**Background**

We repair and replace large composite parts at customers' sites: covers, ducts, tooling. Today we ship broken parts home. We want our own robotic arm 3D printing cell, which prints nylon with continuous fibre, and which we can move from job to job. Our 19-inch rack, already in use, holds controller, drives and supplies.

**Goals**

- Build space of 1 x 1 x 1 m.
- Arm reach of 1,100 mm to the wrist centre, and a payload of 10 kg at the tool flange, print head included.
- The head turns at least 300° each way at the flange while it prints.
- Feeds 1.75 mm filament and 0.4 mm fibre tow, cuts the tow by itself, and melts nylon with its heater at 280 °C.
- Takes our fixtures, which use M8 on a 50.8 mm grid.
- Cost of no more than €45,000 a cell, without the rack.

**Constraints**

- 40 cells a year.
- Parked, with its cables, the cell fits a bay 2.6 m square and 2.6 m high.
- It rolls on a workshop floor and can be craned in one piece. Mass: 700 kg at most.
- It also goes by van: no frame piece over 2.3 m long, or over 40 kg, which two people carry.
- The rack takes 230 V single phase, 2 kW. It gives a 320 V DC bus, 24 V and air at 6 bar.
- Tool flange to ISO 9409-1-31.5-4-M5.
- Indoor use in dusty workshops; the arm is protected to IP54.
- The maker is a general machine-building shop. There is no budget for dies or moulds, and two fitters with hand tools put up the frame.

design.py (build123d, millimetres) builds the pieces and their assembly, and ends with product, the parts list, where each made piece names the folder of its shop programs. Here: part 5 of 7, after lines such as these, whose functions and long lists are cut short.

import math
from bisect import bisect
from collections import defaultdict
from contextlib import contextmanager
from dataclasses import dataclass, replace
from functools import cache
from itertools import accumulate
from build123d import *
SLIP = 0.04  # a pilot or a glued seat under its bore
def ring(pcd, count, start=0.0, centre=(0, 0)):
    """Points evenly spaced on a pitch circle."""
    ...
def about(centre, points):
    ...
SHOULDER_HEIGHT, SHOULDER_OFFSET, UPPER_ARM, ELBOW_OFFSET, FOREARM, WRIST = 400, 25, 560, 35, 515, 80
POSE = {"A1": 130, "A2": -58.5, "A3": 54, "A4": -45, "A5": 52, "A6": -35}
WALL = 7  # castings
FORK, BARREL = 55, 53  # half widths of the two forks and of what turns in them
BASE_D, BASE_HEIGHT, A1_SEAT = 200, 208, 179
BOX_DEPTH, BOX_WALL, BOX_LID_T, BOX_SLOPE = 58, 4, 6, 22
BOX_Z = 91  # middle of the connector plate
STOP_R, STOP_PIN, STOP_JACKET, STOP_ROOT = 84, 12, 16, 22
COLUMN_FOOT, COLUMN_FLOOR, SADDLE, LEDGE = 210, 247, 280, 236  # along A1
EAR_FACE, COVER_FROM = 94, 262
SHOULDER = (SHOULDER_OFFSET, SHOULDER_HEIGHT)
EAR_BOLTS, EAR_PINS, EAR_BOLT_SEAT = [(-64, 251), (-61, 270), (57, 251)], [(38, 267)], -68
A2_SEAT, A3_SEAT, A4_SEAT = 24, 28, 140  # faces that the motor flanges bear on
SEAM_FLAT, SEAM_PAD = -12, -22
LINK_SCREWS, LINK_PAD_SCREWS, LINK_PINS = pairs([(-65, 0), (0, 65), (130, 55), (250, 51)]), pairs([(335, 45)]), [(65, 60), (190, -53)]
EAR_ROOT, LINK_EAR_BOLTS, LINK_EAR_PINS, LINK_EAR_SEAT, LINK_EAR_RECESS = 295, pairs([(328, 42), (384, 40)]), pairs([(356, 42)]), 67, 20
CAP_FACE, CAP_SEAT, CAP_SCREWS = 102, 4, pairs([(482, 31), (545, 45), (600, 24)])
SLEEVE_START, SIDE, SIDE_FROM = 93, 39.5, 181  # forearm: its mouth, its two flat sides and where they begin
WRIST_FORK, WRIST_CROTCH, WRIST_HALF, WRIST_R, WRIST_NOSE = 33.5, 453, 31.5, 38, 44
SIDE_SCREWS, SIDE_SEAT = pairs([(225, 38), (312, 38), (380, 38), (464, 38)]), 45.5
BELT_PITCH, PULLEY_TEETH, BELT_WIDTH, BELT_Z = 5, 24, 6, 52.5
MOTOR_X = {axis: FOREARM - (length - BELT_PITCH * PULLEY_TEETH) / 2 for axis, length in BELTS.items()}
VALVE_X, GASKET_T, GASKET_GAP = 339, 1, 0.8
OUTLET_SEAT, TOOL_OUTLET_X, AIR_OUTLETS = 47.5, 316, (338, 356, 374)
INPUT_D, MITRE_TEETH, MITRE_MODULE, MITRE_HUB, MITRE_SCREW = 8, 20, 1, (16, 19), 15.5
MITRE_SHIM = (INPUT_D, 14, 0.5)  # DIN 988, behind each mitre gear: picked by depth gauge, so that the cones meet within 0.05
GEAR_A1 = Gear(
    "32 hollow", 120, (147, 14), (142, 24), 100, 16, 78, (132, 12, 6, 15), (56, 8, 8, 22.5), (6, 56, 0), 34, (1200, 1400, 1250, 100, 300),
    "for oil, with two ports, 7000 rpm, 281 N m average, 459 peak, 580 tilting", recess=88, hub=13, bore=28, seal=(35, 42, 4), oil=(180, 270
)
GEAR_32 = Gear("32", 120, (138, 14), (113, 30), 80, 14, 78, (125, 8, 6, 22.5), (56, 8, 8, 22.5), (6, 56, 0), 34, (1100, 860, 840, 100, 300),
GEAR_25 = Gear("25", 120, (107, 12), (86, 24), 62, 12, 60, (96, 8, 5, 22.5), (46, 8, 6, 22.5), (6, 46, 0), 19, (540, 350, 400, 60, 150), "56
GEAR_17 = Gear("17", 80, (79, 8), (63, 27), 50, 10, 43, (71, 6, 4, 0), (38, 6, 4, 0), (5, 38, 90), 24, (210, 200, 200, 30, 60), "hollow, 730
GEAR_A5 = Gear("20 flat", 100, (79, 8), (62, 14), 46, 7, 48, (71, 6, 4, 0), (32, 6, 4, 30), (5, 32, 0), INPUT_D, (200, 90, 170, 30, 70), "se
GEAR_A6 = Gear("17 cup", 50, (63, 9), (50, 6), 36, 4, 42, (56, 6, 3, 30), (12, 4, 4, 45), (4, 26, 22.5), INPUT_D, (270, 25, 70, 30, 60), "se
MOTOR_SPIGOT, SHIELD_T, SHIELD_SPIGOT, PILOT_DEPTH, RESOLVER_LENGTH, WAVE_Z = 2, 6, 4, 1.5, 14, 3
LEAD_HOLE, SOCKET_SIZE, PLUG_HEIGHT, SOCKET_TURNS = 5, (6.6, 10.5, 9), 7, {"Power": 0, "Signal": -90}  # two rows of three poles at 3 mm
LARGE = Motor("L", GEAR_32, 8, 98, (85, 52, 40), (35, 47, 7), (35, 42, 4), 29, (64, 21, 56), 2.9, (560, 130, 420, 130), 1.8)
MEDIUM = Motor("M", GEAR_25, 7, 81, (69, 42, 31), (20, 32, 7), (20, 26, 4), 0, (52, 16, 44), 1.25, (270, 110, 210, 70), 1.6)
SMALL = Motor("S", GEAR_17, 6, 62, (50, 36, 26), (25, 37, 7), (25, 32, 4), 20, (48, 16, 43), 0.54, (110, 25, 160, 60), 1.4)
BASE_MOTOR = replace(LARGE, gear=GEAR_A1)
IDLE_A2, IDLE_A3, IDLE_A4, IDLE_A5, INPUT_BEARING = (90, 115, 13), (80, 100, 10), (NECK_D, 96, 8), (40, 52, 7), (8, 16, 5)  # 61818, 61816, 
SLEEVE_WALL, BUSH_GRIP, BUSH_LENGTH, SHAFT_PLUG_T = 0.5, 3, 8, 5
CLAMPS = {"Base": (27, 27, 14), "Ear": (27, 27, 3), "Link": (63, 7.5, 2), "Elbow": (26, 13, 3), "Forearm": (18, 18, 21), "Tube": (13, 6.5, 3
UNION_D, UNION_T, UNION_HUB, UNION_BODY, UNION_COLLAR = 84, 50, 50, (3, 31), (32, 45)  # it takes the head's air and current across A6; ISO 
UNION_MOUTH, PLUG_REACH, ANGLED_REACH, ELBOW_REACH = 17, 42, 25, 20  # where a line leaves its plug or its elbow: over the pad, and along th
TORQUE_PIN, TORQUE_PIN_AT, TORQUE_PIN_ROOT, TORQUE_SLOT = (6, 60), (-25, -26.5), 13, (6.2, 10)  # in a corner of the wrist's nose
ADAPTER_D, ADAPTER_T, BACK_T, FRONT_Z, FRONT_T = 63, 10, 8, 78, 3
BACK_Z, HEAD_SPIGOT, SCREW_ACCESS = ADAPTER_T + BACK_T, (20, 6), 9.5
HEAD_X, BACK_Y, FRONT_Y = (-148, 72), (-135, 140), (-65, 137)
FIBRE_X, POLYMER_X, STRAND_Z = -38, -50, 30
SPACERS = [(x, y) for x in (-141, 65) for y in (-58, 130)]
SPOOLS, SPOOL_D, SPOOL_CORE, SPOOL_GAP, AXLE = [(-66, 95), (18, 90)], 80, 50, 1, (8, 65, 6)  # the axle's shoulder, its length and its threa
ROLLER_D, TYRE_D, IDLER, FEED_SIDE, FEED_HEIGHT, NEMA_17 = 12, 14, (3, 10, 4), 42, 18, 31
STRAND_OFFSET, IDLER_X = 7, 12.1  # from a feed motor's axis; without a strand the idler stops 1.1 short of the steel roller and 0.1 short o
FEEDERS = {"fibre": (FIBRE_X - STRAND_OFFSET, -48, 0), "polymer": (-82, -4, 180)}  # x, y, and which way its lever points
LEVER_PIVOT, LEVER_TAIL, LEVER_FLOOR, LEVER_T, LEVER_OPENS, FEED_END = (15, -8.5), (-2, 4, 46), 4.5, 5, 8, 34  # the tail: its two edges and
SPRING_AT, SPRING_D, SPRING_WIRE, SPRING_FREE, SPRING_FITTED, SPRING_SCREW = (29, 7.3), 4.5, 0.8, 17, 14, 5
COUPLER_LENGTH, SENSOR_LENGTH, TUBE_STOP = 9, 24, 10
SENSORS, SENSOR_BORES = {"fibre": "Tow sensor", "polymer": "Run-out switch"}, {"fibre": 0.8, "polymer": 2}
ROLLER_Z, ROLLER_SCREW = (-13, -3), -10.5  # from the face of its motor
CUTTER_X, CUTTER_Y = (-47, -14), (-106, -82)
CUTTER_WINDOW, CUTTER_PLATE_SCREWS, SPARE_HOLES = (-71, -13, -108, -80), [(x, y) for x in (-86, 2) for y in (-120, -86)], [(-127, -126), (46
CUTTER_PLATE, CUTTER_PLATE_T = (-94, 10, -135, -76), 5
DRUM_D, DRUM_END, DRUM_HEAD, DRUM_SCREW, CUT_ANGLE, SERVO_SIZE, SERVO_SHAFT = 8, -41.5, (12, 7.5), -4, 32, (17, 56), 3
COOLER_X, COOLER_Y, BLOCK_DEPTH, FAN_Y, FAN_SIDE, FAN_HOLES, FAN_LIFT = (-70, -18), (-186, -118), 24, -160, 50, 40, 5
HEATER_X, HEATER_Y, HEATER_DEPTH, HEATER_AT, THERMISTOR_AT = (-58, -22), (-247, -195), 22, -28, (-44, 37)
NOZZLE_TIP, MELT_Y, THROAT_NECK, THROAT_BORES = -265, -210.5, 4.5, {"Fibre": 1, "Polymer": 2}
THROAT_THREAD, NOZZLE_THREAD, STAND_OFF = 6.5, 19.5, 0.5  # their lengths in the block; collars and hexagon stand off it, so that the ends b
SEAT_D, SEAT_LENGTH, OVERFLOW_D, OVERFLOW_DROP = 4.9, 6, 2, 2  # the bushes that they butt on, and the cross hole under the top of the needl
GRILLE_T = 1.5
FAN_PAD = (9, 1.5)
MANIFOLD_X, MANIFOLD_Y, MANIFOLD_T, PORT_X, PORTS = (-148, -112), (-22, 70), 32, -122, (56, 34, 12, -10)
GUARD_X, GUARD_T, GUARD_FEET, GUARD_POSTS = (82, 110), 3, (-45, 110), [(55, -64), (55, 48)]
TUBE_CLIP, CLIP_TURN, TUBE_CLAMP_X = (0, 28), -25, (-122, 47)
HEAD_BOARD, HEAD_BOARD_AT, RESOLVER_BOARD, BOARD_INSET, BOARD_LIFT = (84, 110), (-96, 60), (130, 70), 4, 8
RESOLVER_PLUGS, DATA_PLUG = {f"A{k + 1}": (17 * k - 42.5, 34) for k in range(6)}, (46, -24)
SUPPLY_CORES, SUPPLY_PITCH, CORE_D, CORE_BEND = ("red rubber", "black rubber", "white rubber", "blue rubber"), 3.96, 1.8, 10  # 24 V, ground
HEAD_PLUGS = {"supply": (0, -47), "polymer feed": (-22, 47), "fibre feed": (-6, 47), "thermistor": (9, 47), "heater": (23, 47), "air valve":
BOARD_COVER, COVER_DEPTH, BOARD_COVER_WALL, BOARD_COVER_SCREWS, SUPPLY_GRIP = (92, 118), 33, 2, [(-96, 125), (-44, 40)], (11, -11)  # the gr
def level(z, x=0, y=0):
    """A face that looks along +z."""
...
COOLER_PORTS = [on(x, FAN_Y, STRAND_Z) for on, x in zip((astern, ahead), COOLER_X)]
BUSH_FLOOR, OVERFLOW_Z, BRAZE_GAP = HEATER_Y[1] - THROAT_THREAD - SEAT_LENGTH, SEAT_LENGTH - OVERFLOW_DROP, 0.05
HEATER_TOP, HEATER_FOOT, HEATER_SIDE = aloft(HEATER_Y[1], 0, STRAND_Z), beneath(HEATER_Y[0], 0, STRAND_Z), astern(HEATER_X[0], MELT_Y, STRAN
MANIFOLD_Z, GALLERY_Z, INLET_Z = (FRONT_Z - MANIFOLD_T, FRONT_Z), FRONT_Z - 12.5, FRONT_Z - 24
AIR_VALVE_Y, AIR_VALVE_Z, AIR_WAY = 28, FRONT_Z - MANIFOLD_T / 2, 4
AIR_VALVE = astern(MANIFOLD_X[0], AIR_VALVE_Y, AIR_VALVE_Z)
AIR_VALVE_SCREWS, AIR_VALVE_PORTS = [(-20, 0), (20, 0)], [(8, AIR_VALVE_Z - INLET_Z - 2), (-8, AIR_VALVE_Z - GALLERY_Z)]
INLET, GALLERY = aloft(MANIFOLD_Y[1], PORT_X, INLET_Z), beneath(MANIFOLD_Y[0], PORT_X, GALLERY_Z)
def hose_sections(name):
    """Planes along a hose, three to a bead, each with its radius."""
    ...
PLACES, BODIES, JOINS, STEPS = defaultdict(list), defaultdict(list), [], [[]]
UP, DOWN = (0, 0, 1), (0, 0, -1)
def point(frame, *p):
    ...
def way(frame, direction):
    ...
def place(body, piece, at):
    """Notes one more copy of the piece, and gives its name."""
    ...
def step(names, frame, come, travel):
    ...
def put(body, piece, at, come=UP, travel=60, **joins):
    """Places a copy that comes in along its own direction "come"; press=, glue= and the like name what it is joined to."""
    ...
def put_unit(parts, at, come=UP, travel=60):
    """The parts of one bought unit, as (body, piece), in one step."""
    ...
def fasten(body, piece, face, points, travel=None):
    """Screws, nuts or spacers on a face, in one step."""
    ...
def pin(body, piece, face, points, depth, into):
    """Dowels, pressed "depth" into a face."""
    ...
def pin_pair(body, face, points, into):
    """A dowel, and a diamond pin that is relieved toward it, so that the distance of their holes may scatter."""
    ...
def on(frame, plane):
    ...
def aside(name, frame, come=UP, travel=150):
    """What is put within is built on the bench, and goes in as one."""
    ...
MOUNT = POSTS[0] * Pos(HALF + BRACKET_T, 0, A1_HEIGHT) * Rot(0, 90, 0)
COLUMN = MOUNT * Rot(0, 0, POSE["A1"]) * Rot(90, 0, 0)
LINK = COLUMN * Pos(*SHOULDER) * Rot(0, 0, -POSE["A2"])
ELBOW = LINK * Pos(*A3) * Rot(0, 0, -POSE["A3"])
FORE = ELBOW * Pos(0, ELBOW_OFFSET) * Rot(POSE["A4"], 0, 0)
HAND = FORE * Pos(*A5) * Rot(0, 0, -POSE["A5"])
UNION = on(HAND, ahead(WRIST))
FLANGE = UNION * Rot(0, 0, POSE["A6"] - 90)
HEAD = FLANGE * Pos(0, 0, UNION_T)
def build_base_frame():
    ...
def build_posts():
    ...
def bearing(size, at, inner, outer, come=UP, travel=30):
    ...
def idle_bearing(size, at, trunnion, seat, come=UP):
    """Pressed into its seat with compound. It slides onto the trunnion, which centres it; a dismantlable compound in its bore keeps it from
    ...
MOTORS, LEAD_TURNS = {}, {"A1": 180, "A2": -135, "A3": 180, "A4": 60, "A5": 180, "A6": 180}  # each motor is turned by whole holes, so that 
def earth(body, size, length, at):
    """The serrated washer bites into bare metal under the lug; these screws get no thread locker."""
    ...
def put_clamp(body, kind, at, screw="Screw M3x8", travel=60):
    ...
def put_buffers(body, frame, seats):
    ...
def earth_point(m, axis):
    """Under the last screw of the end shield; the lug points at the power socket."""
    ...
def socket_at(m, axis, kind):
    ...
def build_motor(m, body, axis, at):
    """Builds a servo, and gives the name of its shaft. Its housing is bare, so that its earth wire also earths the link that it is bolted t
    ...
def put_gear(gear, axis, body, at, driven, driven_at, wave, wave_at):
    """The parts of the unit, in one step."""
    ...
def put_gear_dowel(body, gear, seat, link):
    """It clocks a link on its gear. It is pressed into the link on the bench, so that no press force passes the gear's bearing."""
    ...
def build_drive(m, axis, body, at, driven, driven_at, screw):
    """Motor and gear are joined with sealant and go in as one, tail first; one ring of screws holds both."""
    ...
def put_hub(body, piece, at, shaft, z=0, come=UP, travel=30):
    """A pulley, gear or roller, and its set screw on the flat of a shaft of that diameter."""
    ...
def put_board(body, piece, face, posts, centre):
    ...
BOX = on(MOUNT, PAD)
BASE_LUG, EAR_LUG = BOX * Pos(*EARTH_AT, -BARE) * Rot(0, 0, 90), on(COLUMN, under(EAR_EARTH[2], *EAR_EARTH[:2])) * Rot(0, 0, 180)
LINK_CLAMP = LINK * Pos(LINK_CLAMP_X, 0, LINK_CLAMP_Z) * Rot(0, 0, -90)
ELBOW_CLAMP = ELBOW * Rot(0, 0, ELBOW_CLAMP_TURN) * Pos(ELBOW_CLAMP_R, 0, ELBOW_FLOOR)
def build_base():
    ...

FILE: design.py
def build_column():
    with aside("column", MOUNT):
        column = put("column", "Column", COLUMN)
        put_gear_dowel("column", GEAR_A1, on(COLUMN, beneath(A1_OUTPUT)), column)
        put_gear_dowel("column", GEAR_32, on(COLUMN, under(A2_OUTPUT, *SHOULDER)), column)
        put_buffers("column", COLUMN, A2_BUFFERS)
        put("column", "Seal 32", COLUMN * Pos(*SHOULDER, FORK), DOWN, press=column)
        pin("column", f"Dowel {STOP_PIN}x40", on(COLUMN, beneath(COLUMN_FOOT)), [(-STOP_R, 0)], STOP_ROOT + 2, column)
        pin("column", "Diamond pin 6x20", on(COLUMN, under(-FORK)), flipped(EAR_PINS), 10, column)  # the idle ear centres itself on its bearing; the pin only clocks it
    fasten("column", "Screw M8x25", on(COLUMN, aloft(COLUMN_FLOOR)), GEAR_A1.ring(output=True), 60)
    put("column", "Saddle cap", on(COLUMN, aloft(SADDLE)), press=column)

    with aside("upper arm", LINK, DOWN, 220):
        link = put("link arm", "Link arm", LINK)
        put_buffers("link arm", LINK, A3_BUFFERS)
        drive_z = A2_SEAT + LARGE.flange_t
        build_drive(LARGE, "A2", "link arm", LINK * Pos(0, 0, drive_z), "column", COLUMN * Pos(*SHOULDER, drive_z), "Screw M6x35")
        pin_pair("link arm", on(LINK, level(FORK)), LINK_EAR_PINS, link)
        pin_pair("link arm", on(LINK, under(SEAM_FLAT)), flipped(LINK_PINS), link)
        with aside("elbow and ear", LINK, travel=200):
            elbow = put("elbow", "Elbow housing", ELBOW)
            clamp = place("elbow", "Elbow clamp", ELBOW_CLAMP)
            STEPS[-1].append({"put": [clamp], "path": [way(ELBOW_CLAMP, (-ELBOW_CLAMP_R, 0, 0)), way(ELBOW, (0, 0, 120))]})  # the harness's coil is laid against the wall before the A3 drive goes in
            fasten("elbow", "Sunk screw M3x10", on(ELBOW, under(0.1 - BARREL)), flipped(ELBOW_CLAMP_SCREWS), 30)
            drive_z, roll_x = A3_SEAT + MEDIUM.flange_t, A4_SEAT + SMALL.flange_t
            build_drive(MEDIUM, "A3", "elbow", ELBOW * Pos(0, 0, drive_z), "link arm", LINK * Pos(*A3, drive_z), "Screw M5x30")
            build_drive(SMALL, "A4", "elbow", on(ELBOW, ahead(roll_x, ELBOW_OFFSET)), "forearm", on(FORE, ahead(roll_x)), "Screw M4x25")
            put("elbow", "Hatch gasket", hatch := on(ELBOW, HATCH))  # the A4 motor is plugged in, and the forearm's lines are fed into its sleeve, before the hatch is shut
            put("elbow", "Elbow hatch", ELBOW, (0, 1, 0))
            fasten("elbow", "Screw M3x8", hatch * Pos(0, 0, HATCH_SEAT), HATCH_SCREWS, 25)
            with aside("link ear", LINK):
                ear = put("link arm", "Link ear", LINK)
                put_gear_dowel("link arm", GEAR_25, on(LINK, under(A3_OUTPUT, *A3)), ear)
                put("link arm", "Seal 25", LINK * Pos(*A3, FORK), DOWN, press=ear)
                put("link arm", "Gauge cartridge", LINK * Pos(UPPER_ARM - A3_GAUGE_R, 0, CAP_POCKET - 1))
            fasten("link arm", "Screw M6x25", LINK * Pos(*A3, A3_OUTPUT + EAR_WALL), GEAR_25.ring(output=True))
        fasten("link arm", "Screw M8x25", LINK * Pos(0, 0, LINK_EAR_SEAT), LINK_EAR_BOLTS, 60)
        with aside("link cover", LINK, DOWN):
            cover = put("link arm", "Link cover", LINK)
            idle_bearing("61816", LINK * Pos(*A3, -FORK - IDLE_A3[2]), ("elbow", elbow), ("link arm", cover))
            put_clamp("link arm", "Link", LINK_CLAMP, travel=80)
        fasten("link arm", "Screw M6x30", on(LINK, under(SEAM_FLAT - LINK_COVER_SEAT)), LINK_SCREWS, 60)
        fasten("link arm", "Screw M6x30", on(LINK, under(SEAM_PAD - LINK_COVER_SEAT)), LINK_PAD_SCREWS, 70)
        STEPS[-1].append({"put": [seal := place("link arm", "Seam seal", LINK)], "in_place": "poured"})
        JOINS.append([seal, link, "glue"])
        put("link arm", "Elbow cap", LINK * Pos(0, 0, CAP_FACE))
        fasten("link arm", "Screw M4x12", LINK * Pos(0, 0, CAP_FACE + CAP_SEAT), CAP_SCREWS, 30)
    fasten("column", "Screw M8x30", COLUMN * Pos(*SHOULDER, EAR_FACE), GEAR_32.ring(output=True))
    with aside("idle ear", COLUMN, DOWN):
        ear = put("column", "Idle ear", COLUMN)
        idle_bearing("61818", COLUMN * Pos(*SHOULDER, -FORK - IDLE_A2[2]), ("link arm", cover), ("column", ear))
        earth("column", "M3", 6, EAR_LUG)
        put_clamp("column", "Ear", on(COLUMN, under(-FORK - WALL, *EAR_CLAMP)))
        put("column", "Gauge cartridge", on(COLUMN, under(EAR_HUB + 1, *A2_GAUGE_AT)))
    fasten("column", "Screw M8x30", on(COLUMN, under(EAR_BOLT_SEAT)), flipped(EAR_BOLTS), 55)
    put("column", "Shoulder gasket", COLUMN * Pos(0, 0, GASKET_T - GASKET_GAP))
    put("column", "Column cover", COLUMN)
    fasten("column", "Screw M4x10", COLUMN * Pos(0, 0, COLUMN_COVER_SEAT), COLUMN_COVER_SCREWS, 36)
    put("column", "Shoulder gasket", COLUMN * Pos(0, 0, -2 * EAR_FACE - GASKET_GAP), DOWN)
    put("column", "Idle cover", COLUMN * Rot(0, 180, 0))
    fasten("column", "Screw M4x10", on(COLUMN, under(-COLUMN_COVER_SEAT)), flipped(COLUMN_COVER_SCREWS), 36)


BELT_COPIES, MITRE_COPIES = {}, []


def put_mitre_gear(body, apex):
    """It is pushed home against its shim before its screw is tightened; the backlash is checked at the pulley once the wrist is closed."""
    put(body, "Mitre shim", apex * Pos(0, 0, MITRE_HUB[1]), DOWN, 30)
    MITRE_COPIES.append(put_hub(body, "Mitre gear", apex, INPUT_D, MITRE_SCREW, DOWN))

def build_forearm():
    with aside("forearm", FORE, (1, 0, 0)):
        forearm = put("forearm", "Forearm", FORE)
        put_gear_dowel("forearm", GEAR_17, on(FORE, astern(A4_OUTPUT)), forearm)
        idle_bearing("K08008", on(FORE, ahead(A4_BEARING_X)), ("elbow", "Elbow housing-1"), ("forearm", forearm), DOWN)  # 70 mm from the gear's own bearing
        put("forearm", "Seal A4", on(FORE, ahead(SLEEVE_START)), DOWN, press=forearm)
    fasten("forearm", "Screw M4x20", on(FORE, ahead(ROOT_WALL)), GEAR_17.ring(output=True), FOREARM - 100)
    put("forearm", "Crotch cap", on(FORE, ahead(WRIST_CROTCH)), travel=130, press=forearm)
    put_buffers("forearm", FORE, A5_BUFFERS)
    put_clamp("forearm", "Forearm", FORE * Pos(FOREARM_CLAMP_X, 0, FOREARM_FLOOR) * Rot(0, 0, -90), "Screw M3x12", 100)
    put("forearm", "Valve block", FORE * Pos(VALVE_X, 0, VALVE_SEAT), travel=90)
    fasten("forearm", "Screw M4x14", on(FORE, under(-SIDE)), VALVE_SCREWS)
    socket = put("forearm", "Tool socket", outlet := on(FORE, aloft(OUTLET_SEAT, TOOL_OUTLET_X)))
    put("forearm", "Head plug", outlet, travel=20, press=socket)  # latched by its sleeve
    fasten("forearm", "Throttle fitting", on(FORE, aloft(OUTLET_SEAT)), [(x, 0) for x in AIR_OUTLETS], 12)
    for face in (under(-A4_GAUGE_SEAT, A4_GAUGE_X), under(-SIDE, FOREARM - A5_GAUGE_R)):
        put("forearm", "Gauge cartridge", on(FORE, face), travel=15)

    with aside("wrist body", FORE, (1, 0, 0)):
        wrist = put("wrist", "Wrist body", HAND)
        put_gear_dowel("wrist", GEAR_A5, on(HAND, level(A5_OUTPUT)), wrist)
        pin("wrist", "Dowel {}x{}".format(*TORQUE_PIN), on(HAND, ahead(WRIST_NOSE)), [TORQUE_PIN_AT], TORQUE_PIN_ROOT, wrist)
        idle_bearing("61808", HAND * Pos(0, 0, -WRIST_HALF), ("forearm", "Input sleeve-1"), ("wrist", wrist), DOWN)
    tilt = on(FORE, under(A5_GEAR_Z, *A5))
    with aside("A5 gear", tilt, DOWN, 60):
        put_gear(GEAR_A5, "A5", "forearm", tilt, "wrist", on(HAND, under(A5_GEAR_Z)), "A5 input", tilt)
    fasten("forearm", "Screw M4x10", FORE * Pos(*A5, A5_GEAR_Z - 4.2), GEAR_A5.ring(), 16)
    fasten("wrist", "Screw M4x16", on(HAND, under(A5_OUTPUT - WRIST_WALL)), GEAR_A5.ring(output=True), 80)
    side, pinion_at = on(FORE, under(-SIDE, *A5)), on(HAND, under(-SIDE))
    with aside("A6 input", side):
        sleeve_copy = put("forearm", "Input sleeve", side)
        with aside("pinion shaft", side, DOWN):
            pinion = put("A6 pinion", "Pinion shaft", pinion_at)
            for z, come in ((PINION_COLLAR[0] - INPUT_BEARING[2], DOWN), (PINION_COLLAR[1], UP)):
                inner, outer = bearing("688", side * Pos(0, 0, z), "A6 pinion", "forearm", come)
                JOINS.extend([[inner, pinion, "press"], [outer, sleeve_copy, "glue"]])
        put("A6 pinion", "Mitre spacer", on(HAND, under(-MITRE_HUB[1] - MITRE_SHIM[2])), DOWN, 30)
        put_mitre_gear("A6 pinion", on(HAND, under(0)))
    fasten("forearm", "Screw M4x12", side * Pos(0, 0, SLEEVE_T), SLEEVE_SCREWS)
    nose, half_tooth = on(HAND, ahead(WRIST_NOSE)), Rot(0, 0, 180 / MITRE_TEETH)
    with aside("A6 gear", nose):
        put_gear(GEAR_A6, "A6", "wrist", nose, "flange", FLANGE * Pos(0, 0, WRIST_NOSE - WRIST), "A6 input", nose * half_tooth)
        put_mitre_gear("A6 input", on(HAND, ahead(0)) * half_tooth)
    fasten("wrist", "Screw M3x12", nose * Pos(0, 0, GEAR_A6.flange[1] - 4), GEAR_A6.ring(), 20)
    with aside("tool flange", FLANGE, travel=60):
        flange = put("flange", "Tool flange", FLANGE)
        put_gear_dowel("flange", GEAR_A6, on(FLANGE, under(FLANGE_BACK)), flange)
        pin("flange", "Dowel 5x20", FLANGE, FLANGE_HOLES[:1], 5.5, flange)
    fasten("flange", "Screw M4x12", FLANGE * Pos(0, 0, FLANGE_FLOOR), GEAR_A6.ring(output=True), 25)

    for axis, face, driven, shaft_at in (("A5", level(SIDE), "A5 input", on(FORE, level(SIDE, *A5))), ("A6", under(-SIDE), "A6 pinion", pinion_at)):
        side = on(FORE, face)
        motor = side * Pos(MOTOR_X[axis], 0)
        with aside(f"{axis} motor", side, travel=100):
            build_motor(SMALL, "forearm", axis, motor)
            driver = put_hub(f"{axis} rotor", "Motor pulley", MOTORS[axis] * Pos(0, 0, BELT_Z - SIDE), GEAR_17.shaft)
        fasten("forearm", "Screw M4x14", motor, SLIDING_SCREWS, 60)
        follower = put_hub(driven, "Input pulley", shaft_at * Pos(0, 0, BELT_Z - SIDE), INPUT_D)
        belt = place("forearm", f"Belt {axis}", side * Pos(*A5, BELT_Z - SIDE))
        STEPS[-1].append({"put": [belt], "in_place": "wound"})  # an endless belt, slipped on while its motor is slid forward
        BELT_COPIES[axis] = (driver, follower, belt)
        put("forearm", "Cover gasket", side)
        put("forearm", "Forearm cover", side * Pos(0, 0, -SIDE))
        fasten("forearm", "Screw M4x14", side * Pos(0, 0, SIDE_SEAT - SIDE), SIDE_SCREWS, 200)


UNION_IN, UNION_OUT = [on(UNION, face) for face in UNION_INLET_FACES], [on(FLANGE, face) for face in UNION_OUTLET_FACES]


def build_rotary_union():
    """It gets its dowel and fittings on the bench, and slides onto the flange's spigot and dowel and the wrist's torque pin."""
    with aside("rotary union", FLANGE, travel=60):
        housing, core = place("wrist", "Rotary union housing", UNION), place("flange", "Rotary union core", FLANGE)
        step([housing, core], FLANGE, UP, 60)
        pin("flange", "Dowel 5x20", HEAD, FLANGE_HOLES[:1], 5.5, core)
        for inlet, outlet in zip(UNION_IN[1:], UNION_OUT[1:]):
            put("wrist", "Union elbow", inlet, travel=10)
            put("flange", "Union fitting", outlet, travel=10)
    put("wrist", "Angled plug", UNION_IN[0], travel=15, press=housing)  # latched by its sleeve


FEEDS = {strand: HEAD * Pos(x, y, BACK_Z) * Rot(0, 0, turn) for strand, (x, y, turn) in FEEDERS.items()}
TUBE_CLAMPS = [on(HEAD, aloft(BACK_Y[1], x, ADAPTER_T + BACK_T / 2)) for x in TUBE_CLAMP_X]
GRIP_AT = on(HEAD, aloft(HEAD_BOARD_AT[1] + BOARD_COVER[1] / 2, HEAD_BOARD_AT[0] + 20, SUPPLY_GRIP[1]))


def build_feeder(strand, feed):
    lever, motor = f"{strand} lever", feed * Pos(0, 0, FEED_HEIGHT)
    put("flange", "Feed block", feed)
    with aside(lever, feed, travel=30):
        arm = put(lever, "Idler lever", feed * Pos(0, 0, LEVER_FLOOR))
        pin(lever, "Dowel 3x10", feed * Pos(IDLER_X, 0, LEVER_FLOOR + LEVER_T), [(0, 0)], LEVER_T - 0.3, arm)
        inner = bearing("623", feed * Pos(IDLER_X, 0, STRAND_HEIGHT - IDLER[2] / 2), lever, f"{strand} idler")[0]
        JOINS.append([inner, f"Dowel 3x10-{len(PLACES['Dowel 3x10'])}", "press"])
    put("flange", "Pivot screw", feed * Pos(*LEVER_PIVOT, LEVER_FLOOR), travel=25)
    put("flange", "Idler spring", on(feed, SPRING_FACE) * Pos(0, 0, -SPRING_SCREW - SPRING_FITTED), travel=25)
    fasten("flange", f"Set screw M6x{SPRING_SCREW}", on(feed, SPRING_FACE), [(0, 0)])
    for piece, port in zip((SENSORS[strand], "Tube coupler"), FEED_PORTS[:: -1 if FEEDERS[strand][2] else 1]):
        put("flange", piece, on(feed, port), travel=10)
    with aside(f"{strand} feed motor", feed):
        put_unit([("flange", "Stepper"), (f"{strand} roller", "Stepper shaft")], motor)
        put_hub(f"{strand} roller", f"{strand.capitalize()} roller", motor, 5, ROLLER_SCREW, DOWN)


def build_head():
    """The head is built and tested on the bench, and goes on whole."""
    front, behind, face = HEAD * Pos(0, 0, BACK_Z), on(HEAD, under(ADAPTER_T)), HEAD * Pos(0, 0, FRONT_Z + FRONT_T)
    put("flange", "Adapter", HEAD)
    with aside("head", HEAD):
        back = put("flange", "Back plate", HEAD * Pos(0, 0, ADAPTER_T))
        for strand, feed in FEEDS.items():
            with aside(f"{strand} feeder", feed):
                build_feeder(strand, feed)
            fasten("flange", "Screw M3x30", behind, flipped(about(FEEDERS[strand], NEMA_HOLES)))
        put("flange", "Cutter plate", HEAD * Pos(0, 0, ADAPTER_T - CUTTER_PLATE_T), DOWN)
        fasten("flange", "Screw M4x12", front, CUTTER_PLATE_SCREWS)
        with aside("cutter", HEAD):
            put("flange", "Cutter block", HEAD)
            drum = on(HEAD, DRUM)
            with aside("drum", drum, travel=40):
                put_unit([("flange", "Cutter servo"), ("drum", "Servo output")], drum)
                put_hub("drum", "Cutter drum", drum, SERVO_SHAFT, DRUM_SCREW, DOWN)
            fasten("flange", "Screw M3x8", drum * Pos(0, 0, 2), SERVO_SCREWS, 70)
        fasten("flange", "Screw M3x12", on(HEAD, under(ADAPTER_T - CUTTER_PLATE_T)), flipped(CUTTER_SCREWS))
        with aside("cooler", HEAD):
            put("flange", "Cooler", HEAD)
            put("flange", "Tube coupler", on(HEAD, aloft(COOLER_Y[1], POLYMER_X, STRAND_Z)), travel=10)
        for port in COOLER_PORTS:
            put("flange", "Cooler fitting", on(HEAD, port), travel=10)
        fasten("flange", "Screw M4x16", behind, flipped(COOLER_SCREWS))
        with aside("hot end", HEAD, (0, -1, 0), 40):
            heater_block = put("flange", "Heater block", HEAD)
            top = on(HEAD, HEATER_TOP)
            put("flange", "Heater", top * Pos(HEATER_AT, 0))
            fasten("flange", "Set screw M3x8", HEAD * Pos(0, 0, STRAND_Z + 2.99 + 8), [(HEATER_AT, MELT_Y)])
            put("flange", "Thermistor", top * Pos(THERMISTOR_AT[0], STRAND_Z - THERMISTOR_AT[1]))
            put("flange", "Melt plug", on(HEAD, HEATER_SIDE), travel=10)
            floor, foot = on(HEAD, aloft(BUSH_FLOOR, 0, STRAND_Z)), on(HEAD, HEATER_FOOT) * Pos(*STRANDS[0])
            with aside("needle", top, travel=80):  # furnace-brazed with nickel filler; it drops in, and is renewed as one
                bush = put("flange", "Needle bush", floor * Pos(*STRANDS[0]))
                put("flange", "Fibre needle", floor * Pos(*STRANDS[0]), DOWN, 20, braze=bush)
            put("flange", "Seat bush", floor * Pos(*STRANDS[1]), travel=20)
            for strand, at in zip(THROAT_BORES, STRANDS):
                put("flange", f"{strand} throat", top * Pos(*at), travel=20)
            put("flange", "Seat bush", foot * Pos(0, 0, -NOZZLE_THREAD - SEAT_LENGTH))
            put("flange", "Nozzle", foot)
            put("flange", "Sock", HEAD, (0, -1, 0), 80, snap=heater_block)
        fasten("flange", "Set screw M3x8", HEAD * Pos(0, 0, STRAND_Z + (THROAT_D - SLIP) / 2 + 8), THROAT_SCREWS)
        fasten("flange", "Fan spacer", HEAD * Pos(0, 0, BLOCK_Z[1]), FAN_SCREWS, 10)
        put_unit([("flange", "Fan"), ("fan", "Fan wheel")], HEAD * Pos(*FAN_AT, BLOCK_Z[1] + FAN_LIFT))
        put("flange", "Fan grille", HEAD * Pos(*FAN_AT, BLOCK_Z[1] + FAN_LIFT + 10))
        fasten("flange", "Fan pad", grille := HEAD * Pos(0, 0, BLOCK_Z[1] + FAN_LIFT + 10 + GRILLE_T), FAN_SCREWS, 10)
        fasten("flange", "Screw M3x25", grille * Pos(0, 0, FAN_PAD[1]), FAN_SCREWS)
        fasten("flange", "Head spacer", front, SPACERS, 20)
        fasten("flange", "Screw M4x16", behind, flipped(SPACERS))
        put_board("flange", "Head board", behind, flipped(HEAD_BOARD_POSTS), flipped([HEAD_BOARD_AT])[0])
        put("flange", "Cable grip", GRIP_AT, travel=15, snap=put("flange", "Board cover", behind))
        fasten("flange", "Screw M3x8", behind * Pos(0, 0, 3), flipped(BOARD_COVER_SCREWS))
        for at in TUBE_CLAMPS:
            put_clamp("flange", "Tube", at)
        for at in SPOOLS:
            put("flange", "Drag washer", front * Pos(*at), glue=back)
        with aside("front of the head", HEAD):
            sheet = put("flange", "Front plate", HEAD * Pos(0, 0, FRONT_Z))
            for at in SPOOLS:
                put("flange", "Drag washer", on(HEAD, under(FRONT_Z, *at)), glue=sheet)
            put("flange", "Manifold", HEAD, DOWN)
            fasten("flange", "Screw M4x10", face, MANIFOLD_SCREWS)
            put("flange", "Air fitting", on(HEAD, INLET))
            put("flange", "Gallery plug", on(HEAD, GALLERY), travel=10)
            put("flange", "Air valve", on(HEAD, AIR_VALVE))
            fasten("flange", "Screw M3x30", on(HEAD, AIR_VALVE) * Pos(0, 0, 24), AIR_VALVE_SCREWS)
            put("flange", "Tube clip", face * Pos(*TUBE_CLIP) * Rot(0, 0, CLIP_TURN))
            fasten("flange", "Screw M3x6", face * Pos(0, 0, 3), [TUBE_CLIP])
        fasten("flange", "Screw M4x12", face, SPACERS)
        fasten("flange", "Hose base", face, [(PORT_X, y) for y in PORTS], 20)
        for name in ("Left hose", "Inner hose", "Outer hose", "Spare hose"):
            put("flange", name, HEAD, travel=160)
            put("flange", "Hose tip", on(HEAD, hose_sections(name)[-1][0]), travel=10)
        build_guard()
    fasten("flange", "Screw M5x75", front, HEAD_SCREWS, 90 + UNION_T)
    put("flange", "Straight plug", UNION_OUT[0], travel=15, press="Rotary union core-1")  # latched by its sleeve
    for strand, at in zip(("polymer", "fibre"), SPOOLS):  # a spool drops in from the top, and its axle is turned by hand
        put(f"{strand} spool", "Spool", front * Pos(*at, SPOOL_GAP), (0, 1, 0), 100)
        put("flange", "Spool axle", front * Pos(*at), travel=75)


def build_guard():
    guard = lambda x: on(HEAD, Plane((x, 0, 0), x_dir=(0, 0, -1), z_dir=(1, 0, 0)))
    fasten("flange", "Guard foot", guard(HEAD_X[1]), GUARD_HOLES, 12)
    with aside("inner guard", guard(0), travel=40):
        put("flange", "Guard", guard(GUARD_X[0]))
        fasten("flange", "Guard post", guard(GUARD_X[0] + GUARD_T), GUARD_POSTS, 12)
        fasten("flange", "Screw M4x10", on(guard(GUARD_X[0]), under(0)), flipped(GUARD_POSTS))
    fasten("flange", "Guard spacer", guard(GUARD_X[0] + GUARD_T), GUARD_HOLES, 12)
    put("flange", "Guard", guard(GUARD_X[1]))
    fasten("flange", "Screw M4x10", guard(GUARD_X[1] + GUARD_T), GUARD_HOLES + GUARD_POSTS)


def build_cell():
    """Every screw but the earth studs and the spools' axles goes in with medium thread locker, which the joins don't list."""
    build_base_frame()
    build_posts()
    build_base()
    build_column()
    build_forearm()
    build_rotary_union()
    build_head()


def copies(piece, shape):
    return [at * shape for at in PLACES[piece]]


# ---------------------------------------------------------------- cables and tubes

# Diameter and sheath of each line, in the order in which they lie side by side. All are rated for torsion, and lie loose and greased between their clamps.
# The rating is 360 degrees a metre. Free length from clamp to clamp, and twist to each side: A1 570 or more for 170, A2 355 for 118, A3 430 for 138, A4 645 for 185.
# A motor cable has four ETFE cores of 1 mm2 (A1, A2), 0.75 (A3) or 0.5 (A4 to A6), and a brake pair of 0.14; the tool cable has 2 x 1 mm2 and 5 x 0.14.
POWER, SIGNAL, EARTH, AIR, GLASS_SILK = "#d9731a rubber", "grey rubber", "#7fb422 rubber", "#3f8fd6 plastic", "white glass fibre"
HARNESS = {
    "A1 motor": (7, POWER), "A1 resolver": (3.5, SIGNAL), "earth": (3, EARTH), "A2 motor": (7, POWER), "A3 motor": (6, POWER), "A3 resolver": (3.5, SIGNAL),
    "air": (6, AIR), "tool": (5.5, "black rubber"), "A6 resolver": (3.5, SIGNAL), "A5 motor": (5, POWER), "A6 motor": (5, POWER), "A5 resolver": (3.5, SIGNAL),
    "A4 resolver": (3.5, SIGNAL), "A4 motor": (5, POWER), "A2 resolver": (3.5, SIGNAL),
}
X, Y, Z = (Vector(v) for v in ((1, 0, 0), (0, 1, 0), (0, 0, 1)))
HEAD_PCB = on(HEAD, under(ADAPTER_T - BOARD_LIFT, *HEAD_BOARD_AT))
LUG_END = (0, -13, 2.5)  # the barrel of an M5 lug
MOTOR_BODY = dict(zip(POSE, ("frame", "link arm", "elbow", "elbow", "forearm", "forearm")))


def side_by_side(names, height=0):
    """Each line's place in a flat band."""
    edges = [0, *accumulate(HARNESS[name][0] + 0.4 for name in names)]
    return {name: ((a + b - edges[-1]) / 2, height) for name, a, b in zip(names, edges, edges[1:])}


def round_about(names, r, start=0):
    """Each line's place in a ring of that radius."""
    length = sum(HARNESS[name][0] + 0.4 for name in names)
    return {name: ring(2 * r, 1, start + 360 * u / length)[0] for name, (u, _) in side_by_side(names).items()}


A1_BUNDLE = round_about(["A2 resolver", "A3 resolver", "earth"], 2.4) | round_about(["A4 resolver", "A4 motor", "A6 motor", "tool", "A2 motor", "A3 motor", "air", "A5 motor", "A5 resolver", "A6 resolver"], 9.6, 185)
LINK_BAND = side_by_side(list(HARNESS)[3:])
ELBOW_BAND = side_by_side(["A3 motor", "air", "A6 resolver", "A4 resolver", "A4 motor"], -3.1) | side_by_side(["A3 resolver", "tool", "A5 motor", "A6 motor", "A5 resolver"], 3.1)
A4_BUNDLE = round_about(["A5 resolver", "A6 motor", "A5 motor", "tool", "air", "A6 resolver"], 5.7, -10)
BASE_LOOP = ((46, 42, 37), (75, 4, 41), (66, -41, 43), (26, -70, 43), (-18, -66, 43), (-33, -36, 44), (-18, -12, 52))  # from the base's clamp, round and up into the A1 sleeve
ARCHES = (  # over the wrist: the outlet's x and height, the mouth on the rotary union, the crest over the forearm, and a point abreast of the wrist
    (TOOL_OUTLET_X, 46, ANGLED_REACH, (386, 164, 25), (-60, 43, 66)),
    (AIR_OUTLETS[0], 23, ELBOW_REACH, (401, 148, 26), (-52, 32, 67)),
    (AIR_OUTLETS[1], 23, ELBOW_REACH, (412, 138, 27), (-46, 21, 68)),
    (AIR_OUTLETS[2], 23, ELBOW_REACH, (423, 127, 28), (-40, 9, 69)),
)
COIL_R, COIL_ENDS, COIL_STEP = 50, (-150, -630), 40  # the forearm's lines go a turn and a third round the A3 motor, and leave it in line with A4


def via(body, frame, at, along):
    return [body, point(frame, *at), way(frame, Vector(along).normalized())]


def cable(d, finish, *stops):
    return {"d": d, "finish": finish, "through": list(stops)}


def cores(lead, frame, colours=("red rubber", "black rubber")):
    """The cores of a lead, side by side."""
    shifts = [Vector(way(frame, (0.45 * (len(colours) - 1 - 2 * k),) * 3)) for k in range(len(colours))]
    return [cable(1.5, colour, *([body, list(Vector(at) + shift), along] for body, at, along in lead["through"])) for colour, shift in zip(colours, shifts)]


def run(body, frame, *stops):
    return [via(body, frame, *stop) for stop in stops]


def bundled(place, body, frame, *stops):
    """A line's own way beside the middle line of its bundle. A stop is a point, the way on, the way across, and how much the bundle is flattened there."""
    out = []
    for at, along, across, *flat in stops:
        along, squeeze = Vector(along).normalized(), flat[0] if flat else 1
        out.append(via(body, frame, Vector(at) + across * (place[0] * squeeze) + along.cross(across) * (place[1] / squeeze), along))
    return out


def laid(points, first, last, across, count):
    """Stops for a bundle that follows a smooth curve through these points without twist."""
    points, stops = [Vector(p) for p in points], []
    path = Edge.make_spline(points, [first, last], parameters=[0, *accumulate((b - a).length for a, b in zip(points, points[1:]))], scale=False)
    for k in range(1, 4 * count + 1):
        along = path % (k / 4 / count)
        across = (across - along * across.dot(along)).normalized()
        stops += [(path @ (k / 4 / count), along, across)] * (k % 4 == 0)
    return stops


def circling(r, angle, z, climb=0, outward=0):
    """A stop on a clockwise way round z: its point, the way on, and the way across."""
    out = X.rotate(Axis.Z, angle)
    along = (out.cross(Z) + Z * climb + out * outward).normalized()
    return out * r + Z * z, along, Z.cross(along).normalized()


def clamp_middle(kind):
    return CLAMPS[kind][2] + CLAMPS[kind][1] / 2


def from_the_box(name):
    """From its socket or plug, past the lower edge of the resolver board and through the window into the base."""
    axis, _, kind = name.partition(" ")
    inside, slot = BOX_DEPTH - 2, BOX_Z - sum(PAD_WINDOW[2:]) / 2 + 32
    place = A1_BUNDLE.get(name) or (20 if kind == "motor" else -18, 0)
    window = bundled(place, "frame", BOX, ((0, slot, -22), -Z, X, 1.3))
    if kind == "resolver":
        x, y = RESOLVER_PLUGS[axis]
        return run("frame", BOX, ((x, y, BOARD_LIFT + 4.5), Y), ((0.7 * x, slot + 4, 2), (-0.02 * x, 0, -1))) + window
    if kind == "motor" or name == "earth":
        socket = (MOTOR_SOCKET[0] + 11 * (int(axis[1]) - 4 if kind else 3), MOTOR_SOCKET[1], inside - 4)
    else:
        socket = (*(AIR_PORT if name == "air" else ROUND_SOCKETS[name]), inside + 2 * (name == "air"))
    over_the_board = [((0, slot - 28, 30), Y, X, 1.6)] * (name != "tool")
    return run("frame", BOX, (socket, -Z)) + bundled(place, "frame", BOX, *over_the_board, ((0, slot, 4), -Z, X, 1.3)) + window


def at_motor(name, side=None):
    """A cable's end on its plug: from behind, or along "side"."""
    axis, kind = name.split()
    at, top = socket_at(DRIVES[axis][0], axis, "Power" if kind == "motor" else "Signal"), SOCKET_SIZE[2] + PLUG_HEIGHT
    if side:
        return run(MOTOR_BODY[axis], at, ((-side.X * SOCKET_SIZE[0] / 2, -side.Y * SOCKET_SIZE[1] / 2, top - PLUG_HEIGHT / 2), side))
    return run(MOTOR_BODY[axis], at, ((0, 0, top + 4), -Z), ((0, 0, top), -Z))


def in_the_forearm(name):
    """Round the A6 motor, to its plugs and on to the valves, the tool socket and the A5 motor."""
    fore = lambda *stops: run("forearm", FORE, *stops)
    if name == "A6 motor":
        return at_motor(name, -X)
    if name == "A6 resolver":
        return fore(((243, -19, 17), (1, -0.6, 0.5))) + at_motor(name, Y)
    if name == "tool":
        return fore(((255, 30, 14), (1, 0.3, 0.45)), ((284, 26, 29), (1, -0.55, 0.1)), ((TOOL_OUTLET_X - 5, 17, 17), (0.55, 0.15, -1)), ((TOOL_OUTLET_X, OUTLET_SEAT - 8, 0), Y))
    if name == "air":
        top = VALVE_SEAT + VALVE_SIZE[2]
        return fore(((258, -33, 8), (1, -0.3, 0)), ((286, -33, 16), (1, 0.25, 0.45)), ((VALVE_X - 19, -11, top + 21), (1, 0.6, 0)), ((VALVE_X, 0, top), -Z))
    side = -1 if name == "A5 motor" else 1
    beside = fore(((258, side * 33, -8), (1, side * 0.3, 0)), ((295, side * 35, -14), X), ((350, side * 28, -21), (1, -side * 0.2, 0)))
    return beside + at_motor(name, Y)


def into_the_column(name):
    """Through the clamp on the base's floor, round the loop and through the A1 sleeve, and on to the window of the idle ear."""
    clamp, mouth = (0, FLOOR_CLAMP_Y, FLOOR_Z + clamp_middle("Base")), (0, 0, A1_SEAT + BASE_MOTOR.flange_t + sleeve_ends(BASE_MOTOR)[0] - BUSH_LENGTH + BUSH_GRIP)
    base = bundled(A1_BUNDLE[name], "frame", MOUNT, ((-58, 22, 41), (1, 0.85, -0.1), Vector(-0.85, 1).normalized()), (clamp, X, Y), *laid([clamp, *BASE_LOOP, mouth], X, Z, Y, 7))
    return from_the_box(name) + base + bundled(A1_BUNDLE[name], "column", COLUMN, ((0, A1_OUTPUT + 4, 0), Y, -X), ((-4, 265, -28), -Z, -X, 1.6), ((-8, 260, -51), -Z, -X, 1.45))

def back_to_a2(name):
    """From the link's clamp, up round a bend and back to the A2 motor, which is on the same link."""
    (across, _), side, z = LINK_BAND[name], -1 if name == "A2 motor" else 1, LINK_CLAMP_Z + clamp_middle("Link")
    bend = [((LINK_CLAMP_X + 8, across, z), X), ((LINK_CLAMP_X + 38, across, z + 30), Z), ((LINK_CLAMP_X + 8, across, z + 60), -X), ((130, side * 36, -10), (-1, side * 0.08, -0.6))]
    return run("link arm", LINK, *bend, ((55, side * 40, -42.5), (-1, 0, -0.05)), ((2, side * 39.5, -43), -X)) + at_motor(name, Y * -side)


def through_the_elbow(name):
    """Up the A3 trunnion and over the floor to the clamp. The A3 and A4 lines go on to their plugs, the others into the coil."""
    axis, (u, v), elbow = name.split()[0], ELBOW_BAND[name], lambda *stops: run("elbow", ELBOW, *(stop[:2] for stop in stops))
    angle, r, z = ELBOW_FAN + math.degrees((LINK_BAND[name][0] - 2) / 29), ELBOW_CLAMP_R + u, ELBOW_FLOOR + clamp_middle("Elbow") + v
    rise, onward = circling(27.5, angle, -66, 4.5, 0.9), X.rotate(Axis.Z, ELBOW_FAN - 5)
    stops = elbow((rise[0] - onward * 29 - Z * 24, onward), rise, circling(31.5 + 0.06 * (r - 33), angle - 28, -47.5, 0.7, 0.018 * (r - 25)))
    stops += elbow(*[circling(r - 0.1 * (r - 33), angle - 85, z + 1, 0, 0.008 * (r - 33))] * (angle - 110 > ELBOW_CLAMP_TURN), circling(r, ELBOW_CLAMP_TURN + 10, z), circling(r, ELBOW_CLAMP_TURN - 6, z))
    if name == "A3 motor":
        return stops + elbow(circling(32, -130, -37.5, 0.12, -0.1)) + at_motor(name, Y)
    if name == "A3 resolver":
        return stops + elbow(circling(36.5, -125, -31, 0.1), circling(37, -175, -27.5), circling(35, -220, -30, -0.15, -0.15)) + at_motor(name, Y)
    if axis == "A4":
        stops += elbow(*(circling(r - 1, a, z - 1.5) for a in (-145, -205, -262)))
        if name == "A4 motor":
            return stops + elbow(((26, 46, -37), (1, -0.2, 0.35)), ((51, 50, -20), (0.45, 0.45, 1)), ((56, 57, 8), (0.25, -0.1, 1))) + at_motor(name)[1:]
        return stops + elbow(((28, 41, -39), (1, -0.25, 0.3)), ((54, 46, -27), (1, 0.6, 0.7))) + at_motor(name)[1:]
    (first, last), low = COIL_ENDS, -30
    climb, mouth = -low / math.radians(first - last) / COIL_R, A4_SEAT + SMALL.flange_t + sleeve_ends(SMALL)[0] - BUSH_LENGTH + BUSH_GRIP
    coil = [(*circling(COIL_R, a, low * (a - last) / (first - last), climb), 0.9) for a in range(first, last - 1, -COIL_STEP)]
    leaving = [((30, 39.5, 0), (1, -0.4, 0), Vector(0.4, 1).normalized()), ((mouth, ELBOW_OFFSET, 0), X, Y), ((mouth + 25, ELBOW_OFFSET, 0), X, Y)]
    stops += bundled(A4_BUNDLE[name], "elbow", ELBOW, *coil, *leaving)
    return stops + bundled(A4_BUNDLE[name], "forearm", FORE, ((ROOT_WALL - 25, 0, 0), X, Y), ((FOREARM_CLAMP_X + 5, 0, 0), X, Y)) + in_the_forearm(name)


def harness_way(name):
    """Through the A1 sleeve, the idle ear and both trunnions, then through the A4 sleeve. Each cable passes a clamp on the link that carries its motor before it ends there."""
    axis = name.split()[0]
    if axis == "A1":
        return from_the_box(name) + at_motor(name)
    if name == "earth":
        return into_the_column(name) + run("column", COLUMN, ((12, 277, -71), (0.7, 1, 0))) + run("column", EAR_LUG, ((0, -7.8, 1.7), (0, 1, -0.5)))
    ear_z, across = -FORK - WALL - clamp_middle("Ear"), LINK_BAND[name][0]
    stops = into_the_column(name) + bundled(A1_BUNDLE[name], "column", COLUMN, ((EAR_CLAMP[0], 287, ear_z), Y, -X, 1.25), ((*EAR_CLAMP, ear_z), Y, -X), ((0, 345, -92), (0, 1, -0.2), -X, 1.3))
    turn = math.degrees(across / 36) + math.copysign(4, across)  # the band parts round a screw of the end shield
    stops += run("link arm", LINK * Rot(0, 0, turn), ((8, 0, -97), X), ((35.8, 0, -69), Z), ((35.8, 0, -58), Z), ((60, 0, -34.5), X.rotate(Axis.Z, -(0.55 if name == "A2 resolver" else 0.25) * turn)))
    stops += run("link arm", LINK, ((135, across, -37), X), ((LINK_CLAMP_X, across, LINK_CLAMP_Z + clamp_middle("Link")), X))
    if axis == "A2":
        return stops + back_to_a2(name)
    return stops + run("link arm", LINK, ((350, across, -58), (1, 0, -0.2)), ((440, across, -76), (1, 0, -0.17)), ((UPPER_ARM - 70, across + 2, -85), (1, 0.05, -0.14))) + through_the_elbow(name)


def motor_cores(axis):
    """From the power socket to the windings, the brake and the earth lug, and from the signal socket to the resolver."""
    m, body, at = DRIVES[axis][0], MOTOR_BODY[axis], MOTORS[axis]
    power, signal, half = socket_at(m, axis, "Power"), socket_at(m, axis, "Signal"), SOCKET_SIZE[1] / 2
    brake = cable(2, "red rubber", via(body, power, (0, -half, 5), -Y), via(body, at * Rot(0, 0, 28), (m.brake[0] / 2, 0, m.back - 9), (-1, 0.8, 0)))
    ground = cable(m.wire, EARTH, via(body, power, (0, -half, 2), -Y), via(body, earth_point(m, axis), (0, -7.8, 1.7), Y))
    resolver = cable(2.5, SIGNAL, via(body, signal, (0, half, 5), Y), via(body, at * Rot(0, 0, SOCKET_TURNS["Signal"] - 30), (m.brake[0] / 2, 0, m.back - m.brake[1] - 1.5), (-1, 0, -1)))
    phases = [
        cable(m.wire, colour, *run(body, at, ((m.lead_r + x, y, m.rim + 3), Z), ((m.lead_r + x, y, m.end + SHIELD_SPIGOT), Z), ((min(m.lead_r, m.stator[0] / 2 - 3), y, m.windings[1] + 2), (-1, 0, 1))))
        for (x, y), colour in zip(ring(1.2 * m.wire, 3), ("brown rubber", "black rubber", "grey rubber"))
    ]
    return [brake, ground, resolver, *phases]


def over_the_wrist():
    """The supply and the three tubes, from their outlets on the forearm in a free arch past the side of the wrist to the rotary union's housing. Only A5 flexes them.."""
    lines = []
    for (x, reach, mouth, crest, abreast), inlet in zip(ARCHES, UNION_IN):
        arch = run("forearm", FORE, ((x, OUTLET_SEAT + reach, 0), Y), (crest, (1, 0, 0.4))) + run("wrist", HAND, (abreast, (1, -0.15, 0.1)))
        lines.append(cable(6, "black rubber", *arch, *run("wrist", inlet, ((0, mouth, UNION_MOUTH), -Y))))
    return lines


def supply_cores():
    """The supply's sheath ends in its grip, and its four cores reach their pins in a slack loop under the cover."""
    (u, v), grip, wires = HEAD_PLUGS["supply"], (HEAD_PCB.inverse() * GRIP_AT * Pos(0, 0, -6)).position, []
    for k, colour in enumerate(SUPPLY_CORES):
        x, pin, lift = grip.X + (0.5 - k % 2) * CORE_D, u + (k - 1.5) * SUPPLY_PITCH, (0.5 - k // 2) * CORE_D
        y, z = v + CORE_BEND, 9 + CORE_BEND + lift
        loop = ((x, y, z), Y), (((x + pin) / 2, y + (x - pin) / 2, z), -X), ((pin, y, z), -Y)
        wires.append(cable(CORE_D, colour, *run("flange", HEAD_PCB, ((x, grip.Y, grip.Z + lift), Y), *loop, ((pin, v, 9), -Z))))
    return wires


def head_cables():
    plug = lambda name, out=1: via("flange", HEAD_PCB, (*HEAD_PLUGS[name], 9), Z * out)
    head = lambda *stops: run("flange", HEAD, *stops)

    def to_front(name, x, d, *stops):
        """From its plug, down behind the back plate and through the window."""
        (u, v), y = HEAD_PLUGS[name], (LEAD_WINDOW[0][1] + LEAD_WINDOW[2][1]) / 2
        return cable(d, "black rubber", plug(name), *head(((HEAD_BOARD_AT[0] + u, HEAD_BOARD_AT[1] - v - 12, -16), -Y), ((HEAD_BOARD_AT[0] + u, -2, -15), -Y), ((x, y + 16, -2), (0, -1, 0.3)), ((x, y, BACK_Z), Z), *stops))

    def to_hot_end(name, x, *stops):
        u, v = HEAD_PLUGS[name]
        return cable(2, GLASS_SILK, plug(name), *head(((HEAD_BOARD_AT[0] + u, HEAD_BOARD_AT[1] - v - 12, -16), -Y), ((HEAD_BOARD_AT[0] + u, -2, -15), -Y), ((x, BACK_Y[0], 2), (0, -1, 0.1)), *stops))

    (fibre, polymer), motor_z, half = FEEDERS.values(), BACK_Z + FEED_HEIGHT + 26, FEED_SIDE / 2
    leads = [
        to_front("air valve", -129, 2, ((-152, -62, 48), (-0.6, 0.8, 0.7)), ((MANIFOLD_X[0] - 12, -8, AIR_VALVE_Z), Y)),
        to_front("fan", -105, 2, ((-92, -115, 44), (0.3, -1, 0.2)), ((FAN_AT[0] - FAN_SIDE / 2, FAN_Y + 15, BLOCK_Z[1] + FAN_LIFT + 5), X)),
        to_front("polymer run-out", -114, 2, ((-109, -40, 42), Y), ((-109, 10, 42), Y), ((polymer[0] - STRAND_OFFSET - 5.5, polymer[1] + half + 8, STRAND_Z), X)),
    ]
    tow = to_front("fibre run-out", -108, 2, ((-80, -50, 42), (1, 1, 0)), ((-70, -32, 42), (1, 1, 0)), ((FIBRE_X - 5.5, fibre[1] + half + 8, STRAND_Z), X))
    heater = to_hot_end("heater", -36, ((HEATER_AT, COOLER_Y[0] + 5, 12), (0, -1, 0.3)), ((HEATER_AT, COOLER_Y[0] - 2, STRAND_Z - 7), Z), ((HEATER_AT, HEATER_Y[1] + 1, STRAND_Z), (0, -1, 0.3)))
    leads = [core for lead in leads for core in cores(lead, HEAD)] + cores(tow, HEAD, ("brown rubber", "black rubber", "blue rubber")) + cores(heater, HEAD, [GLASS_SILK] * 2) + [
        to_front("cutter", -111, 3, ((-70, sum(CUTTER_Y) / 2, 50), X), ((22, sum(CUTTER_Y) / 2, 50), X), ((34, sum(CUTTER_Y) / 2, STRAND_Z + SERVO_SIZE[0] / 2), -Z)),
        to_front("polymer feed", -123, 3, ((polymer[0], polymer[1] - half, motor_z), Y)),
        to_front("fibre feed", -117, 3, ((fibre[0] - half, fibre[1] - 8, motor_z), X)),
        to_hot_end("thermistor", -80, ((-78, -175, 26), (0, -1, 0.8)), ((-62, HEATER_Y[1] + 3, THERMISTOR_AT[1]), X), ((THERMISTOR_AT[0] - 2.25, HEATER_Y[1] + 3, THERMISTOR_AT[1]), X)),
    ]
    through = lambda clamp, x: run("flange", clamp, *(((x, y, CLAMPS["Tube"][2] + CLAMPS["Tube"][1] / 2), -Y) for y in (12, -6)))
    leaving = lambda k, reach=20: run("flange", UNION_OUT[k], ((0, 0, reach), Z))
    supply = cable(6, "black rubber", *leaving(0, PLUG_REACH), *head(((-20, 133, SUPPLY_GRIP[1]), Y), ((-48, 162, SUPPLY_GRIP[1]), -X)), *run("flange", GRIP_AT, ((0, 0, 16), -Z), ((0, 0, -6), -Z)))
    leads += supply_cores()
    air = [cable(6, "black rubber", *leaving(1), *head(((2, 130, -18), (-0.2, 1, -0.1)), ((-50, 172, -24), -X), ((-95, 160, -25), (-1, -0.5, 0.1))), *through(TUBE_CLAMPS[0], 0), *head(((PORT_X, MANIFOLD_Y[1] + 44, INLET_Z), -Y), ((PORT_X, MANIFOLD_Y[1] + 4, INLET_Z), -Y)))]
    clip = HEAD * Pos(*TUBE_CLIP, FRONT_Z + FRONT_T) * Rot(0, 0, CLIP_TURN)
    loops = ([((-62, -55, 122), (-1, -0.9, 0)), ((-116, -130, 58), (-0.1, -1, -0.9))], [((-14, -58, 86), (0, -1, -0.1)), ((-2, -98, 66), (0.6, -1, -0.7)), ((24, -138, 40), (0.1, -1, -0.5))])
    for lane, side, x, loop in zip((2, 3), (-1, 1), COOLER_X, loops):
        behind = head(((TUBE_CLAMP_X[1] + 5 * side, 118, -25), Y))
        down = through(TUBE_CLAMPS[1], 3.1 * side) + head(((66 + 3.5 * side, 150, 66), Z), ((52 + 5 * side, 118, 92), (-0.4, -1, 0))) + run("flange", clip, ((8 * side, 6, 5), -Y), ((8 * side, -6, 5), -Y))
        air.append(cable(6, "grey plastic", *leaving(lane), *behind, *down, *head(*loop, ((x + 20 * side, FAN_Y, STRAND_Z), X * -side), ((x + 4 * side, FAN_Y, STRAND_Z), X * -side))))
    # The bent guide tube is held by a coupler at each end, and the straight ones lie between shoulders
    at = lambda x, *ys: [((x, y, STRAND_Z), -Y) for y in ys]
    polymer_x, mouth = polymer[0] - STRAND_OFFSET, half + SENSOR_LENGTH
    guides = [
        [((SPOOLS[1][0] - 34, SPOOLS[1][1] - 12, STRAND_Z), (-0.3, -1, 0)), *at(FIBRE_X, fibre[1] + mouth, fibre[1] + mouth - 10)],
        at(FIBRE_X, fibre[1] - TUBE_STOP, CUTTER_Y[1] - GUIDE_SEATS[1] + 2),
        at(FIBRE_X, CUTTER_Y[0] + GUIDE_SEATS[0], COOLER_Y[0] + THROAT_GRIP),
        [((SPOOLS[0][0] - 30, SPOOLS[0][1] - 20, STRAND_Z), (0.3, -1, 0)), *at(polymer_x, polymer[1] + mouth, polymer[1] + mouth - 10)],
        at(polymer_x, polymer[1] - TUBE_STOP, polymer[1] - half - COUPLER_LENGTH) + at(POLYMER_X, COOLER_Y[1] + COUPLER_LENGTH, COOLER_Y[0] + THROAT_GRIP),
    ]
    return leads + [supply] + air + [cable(4, "white plastic", *head(*guide)) for guide in guides]
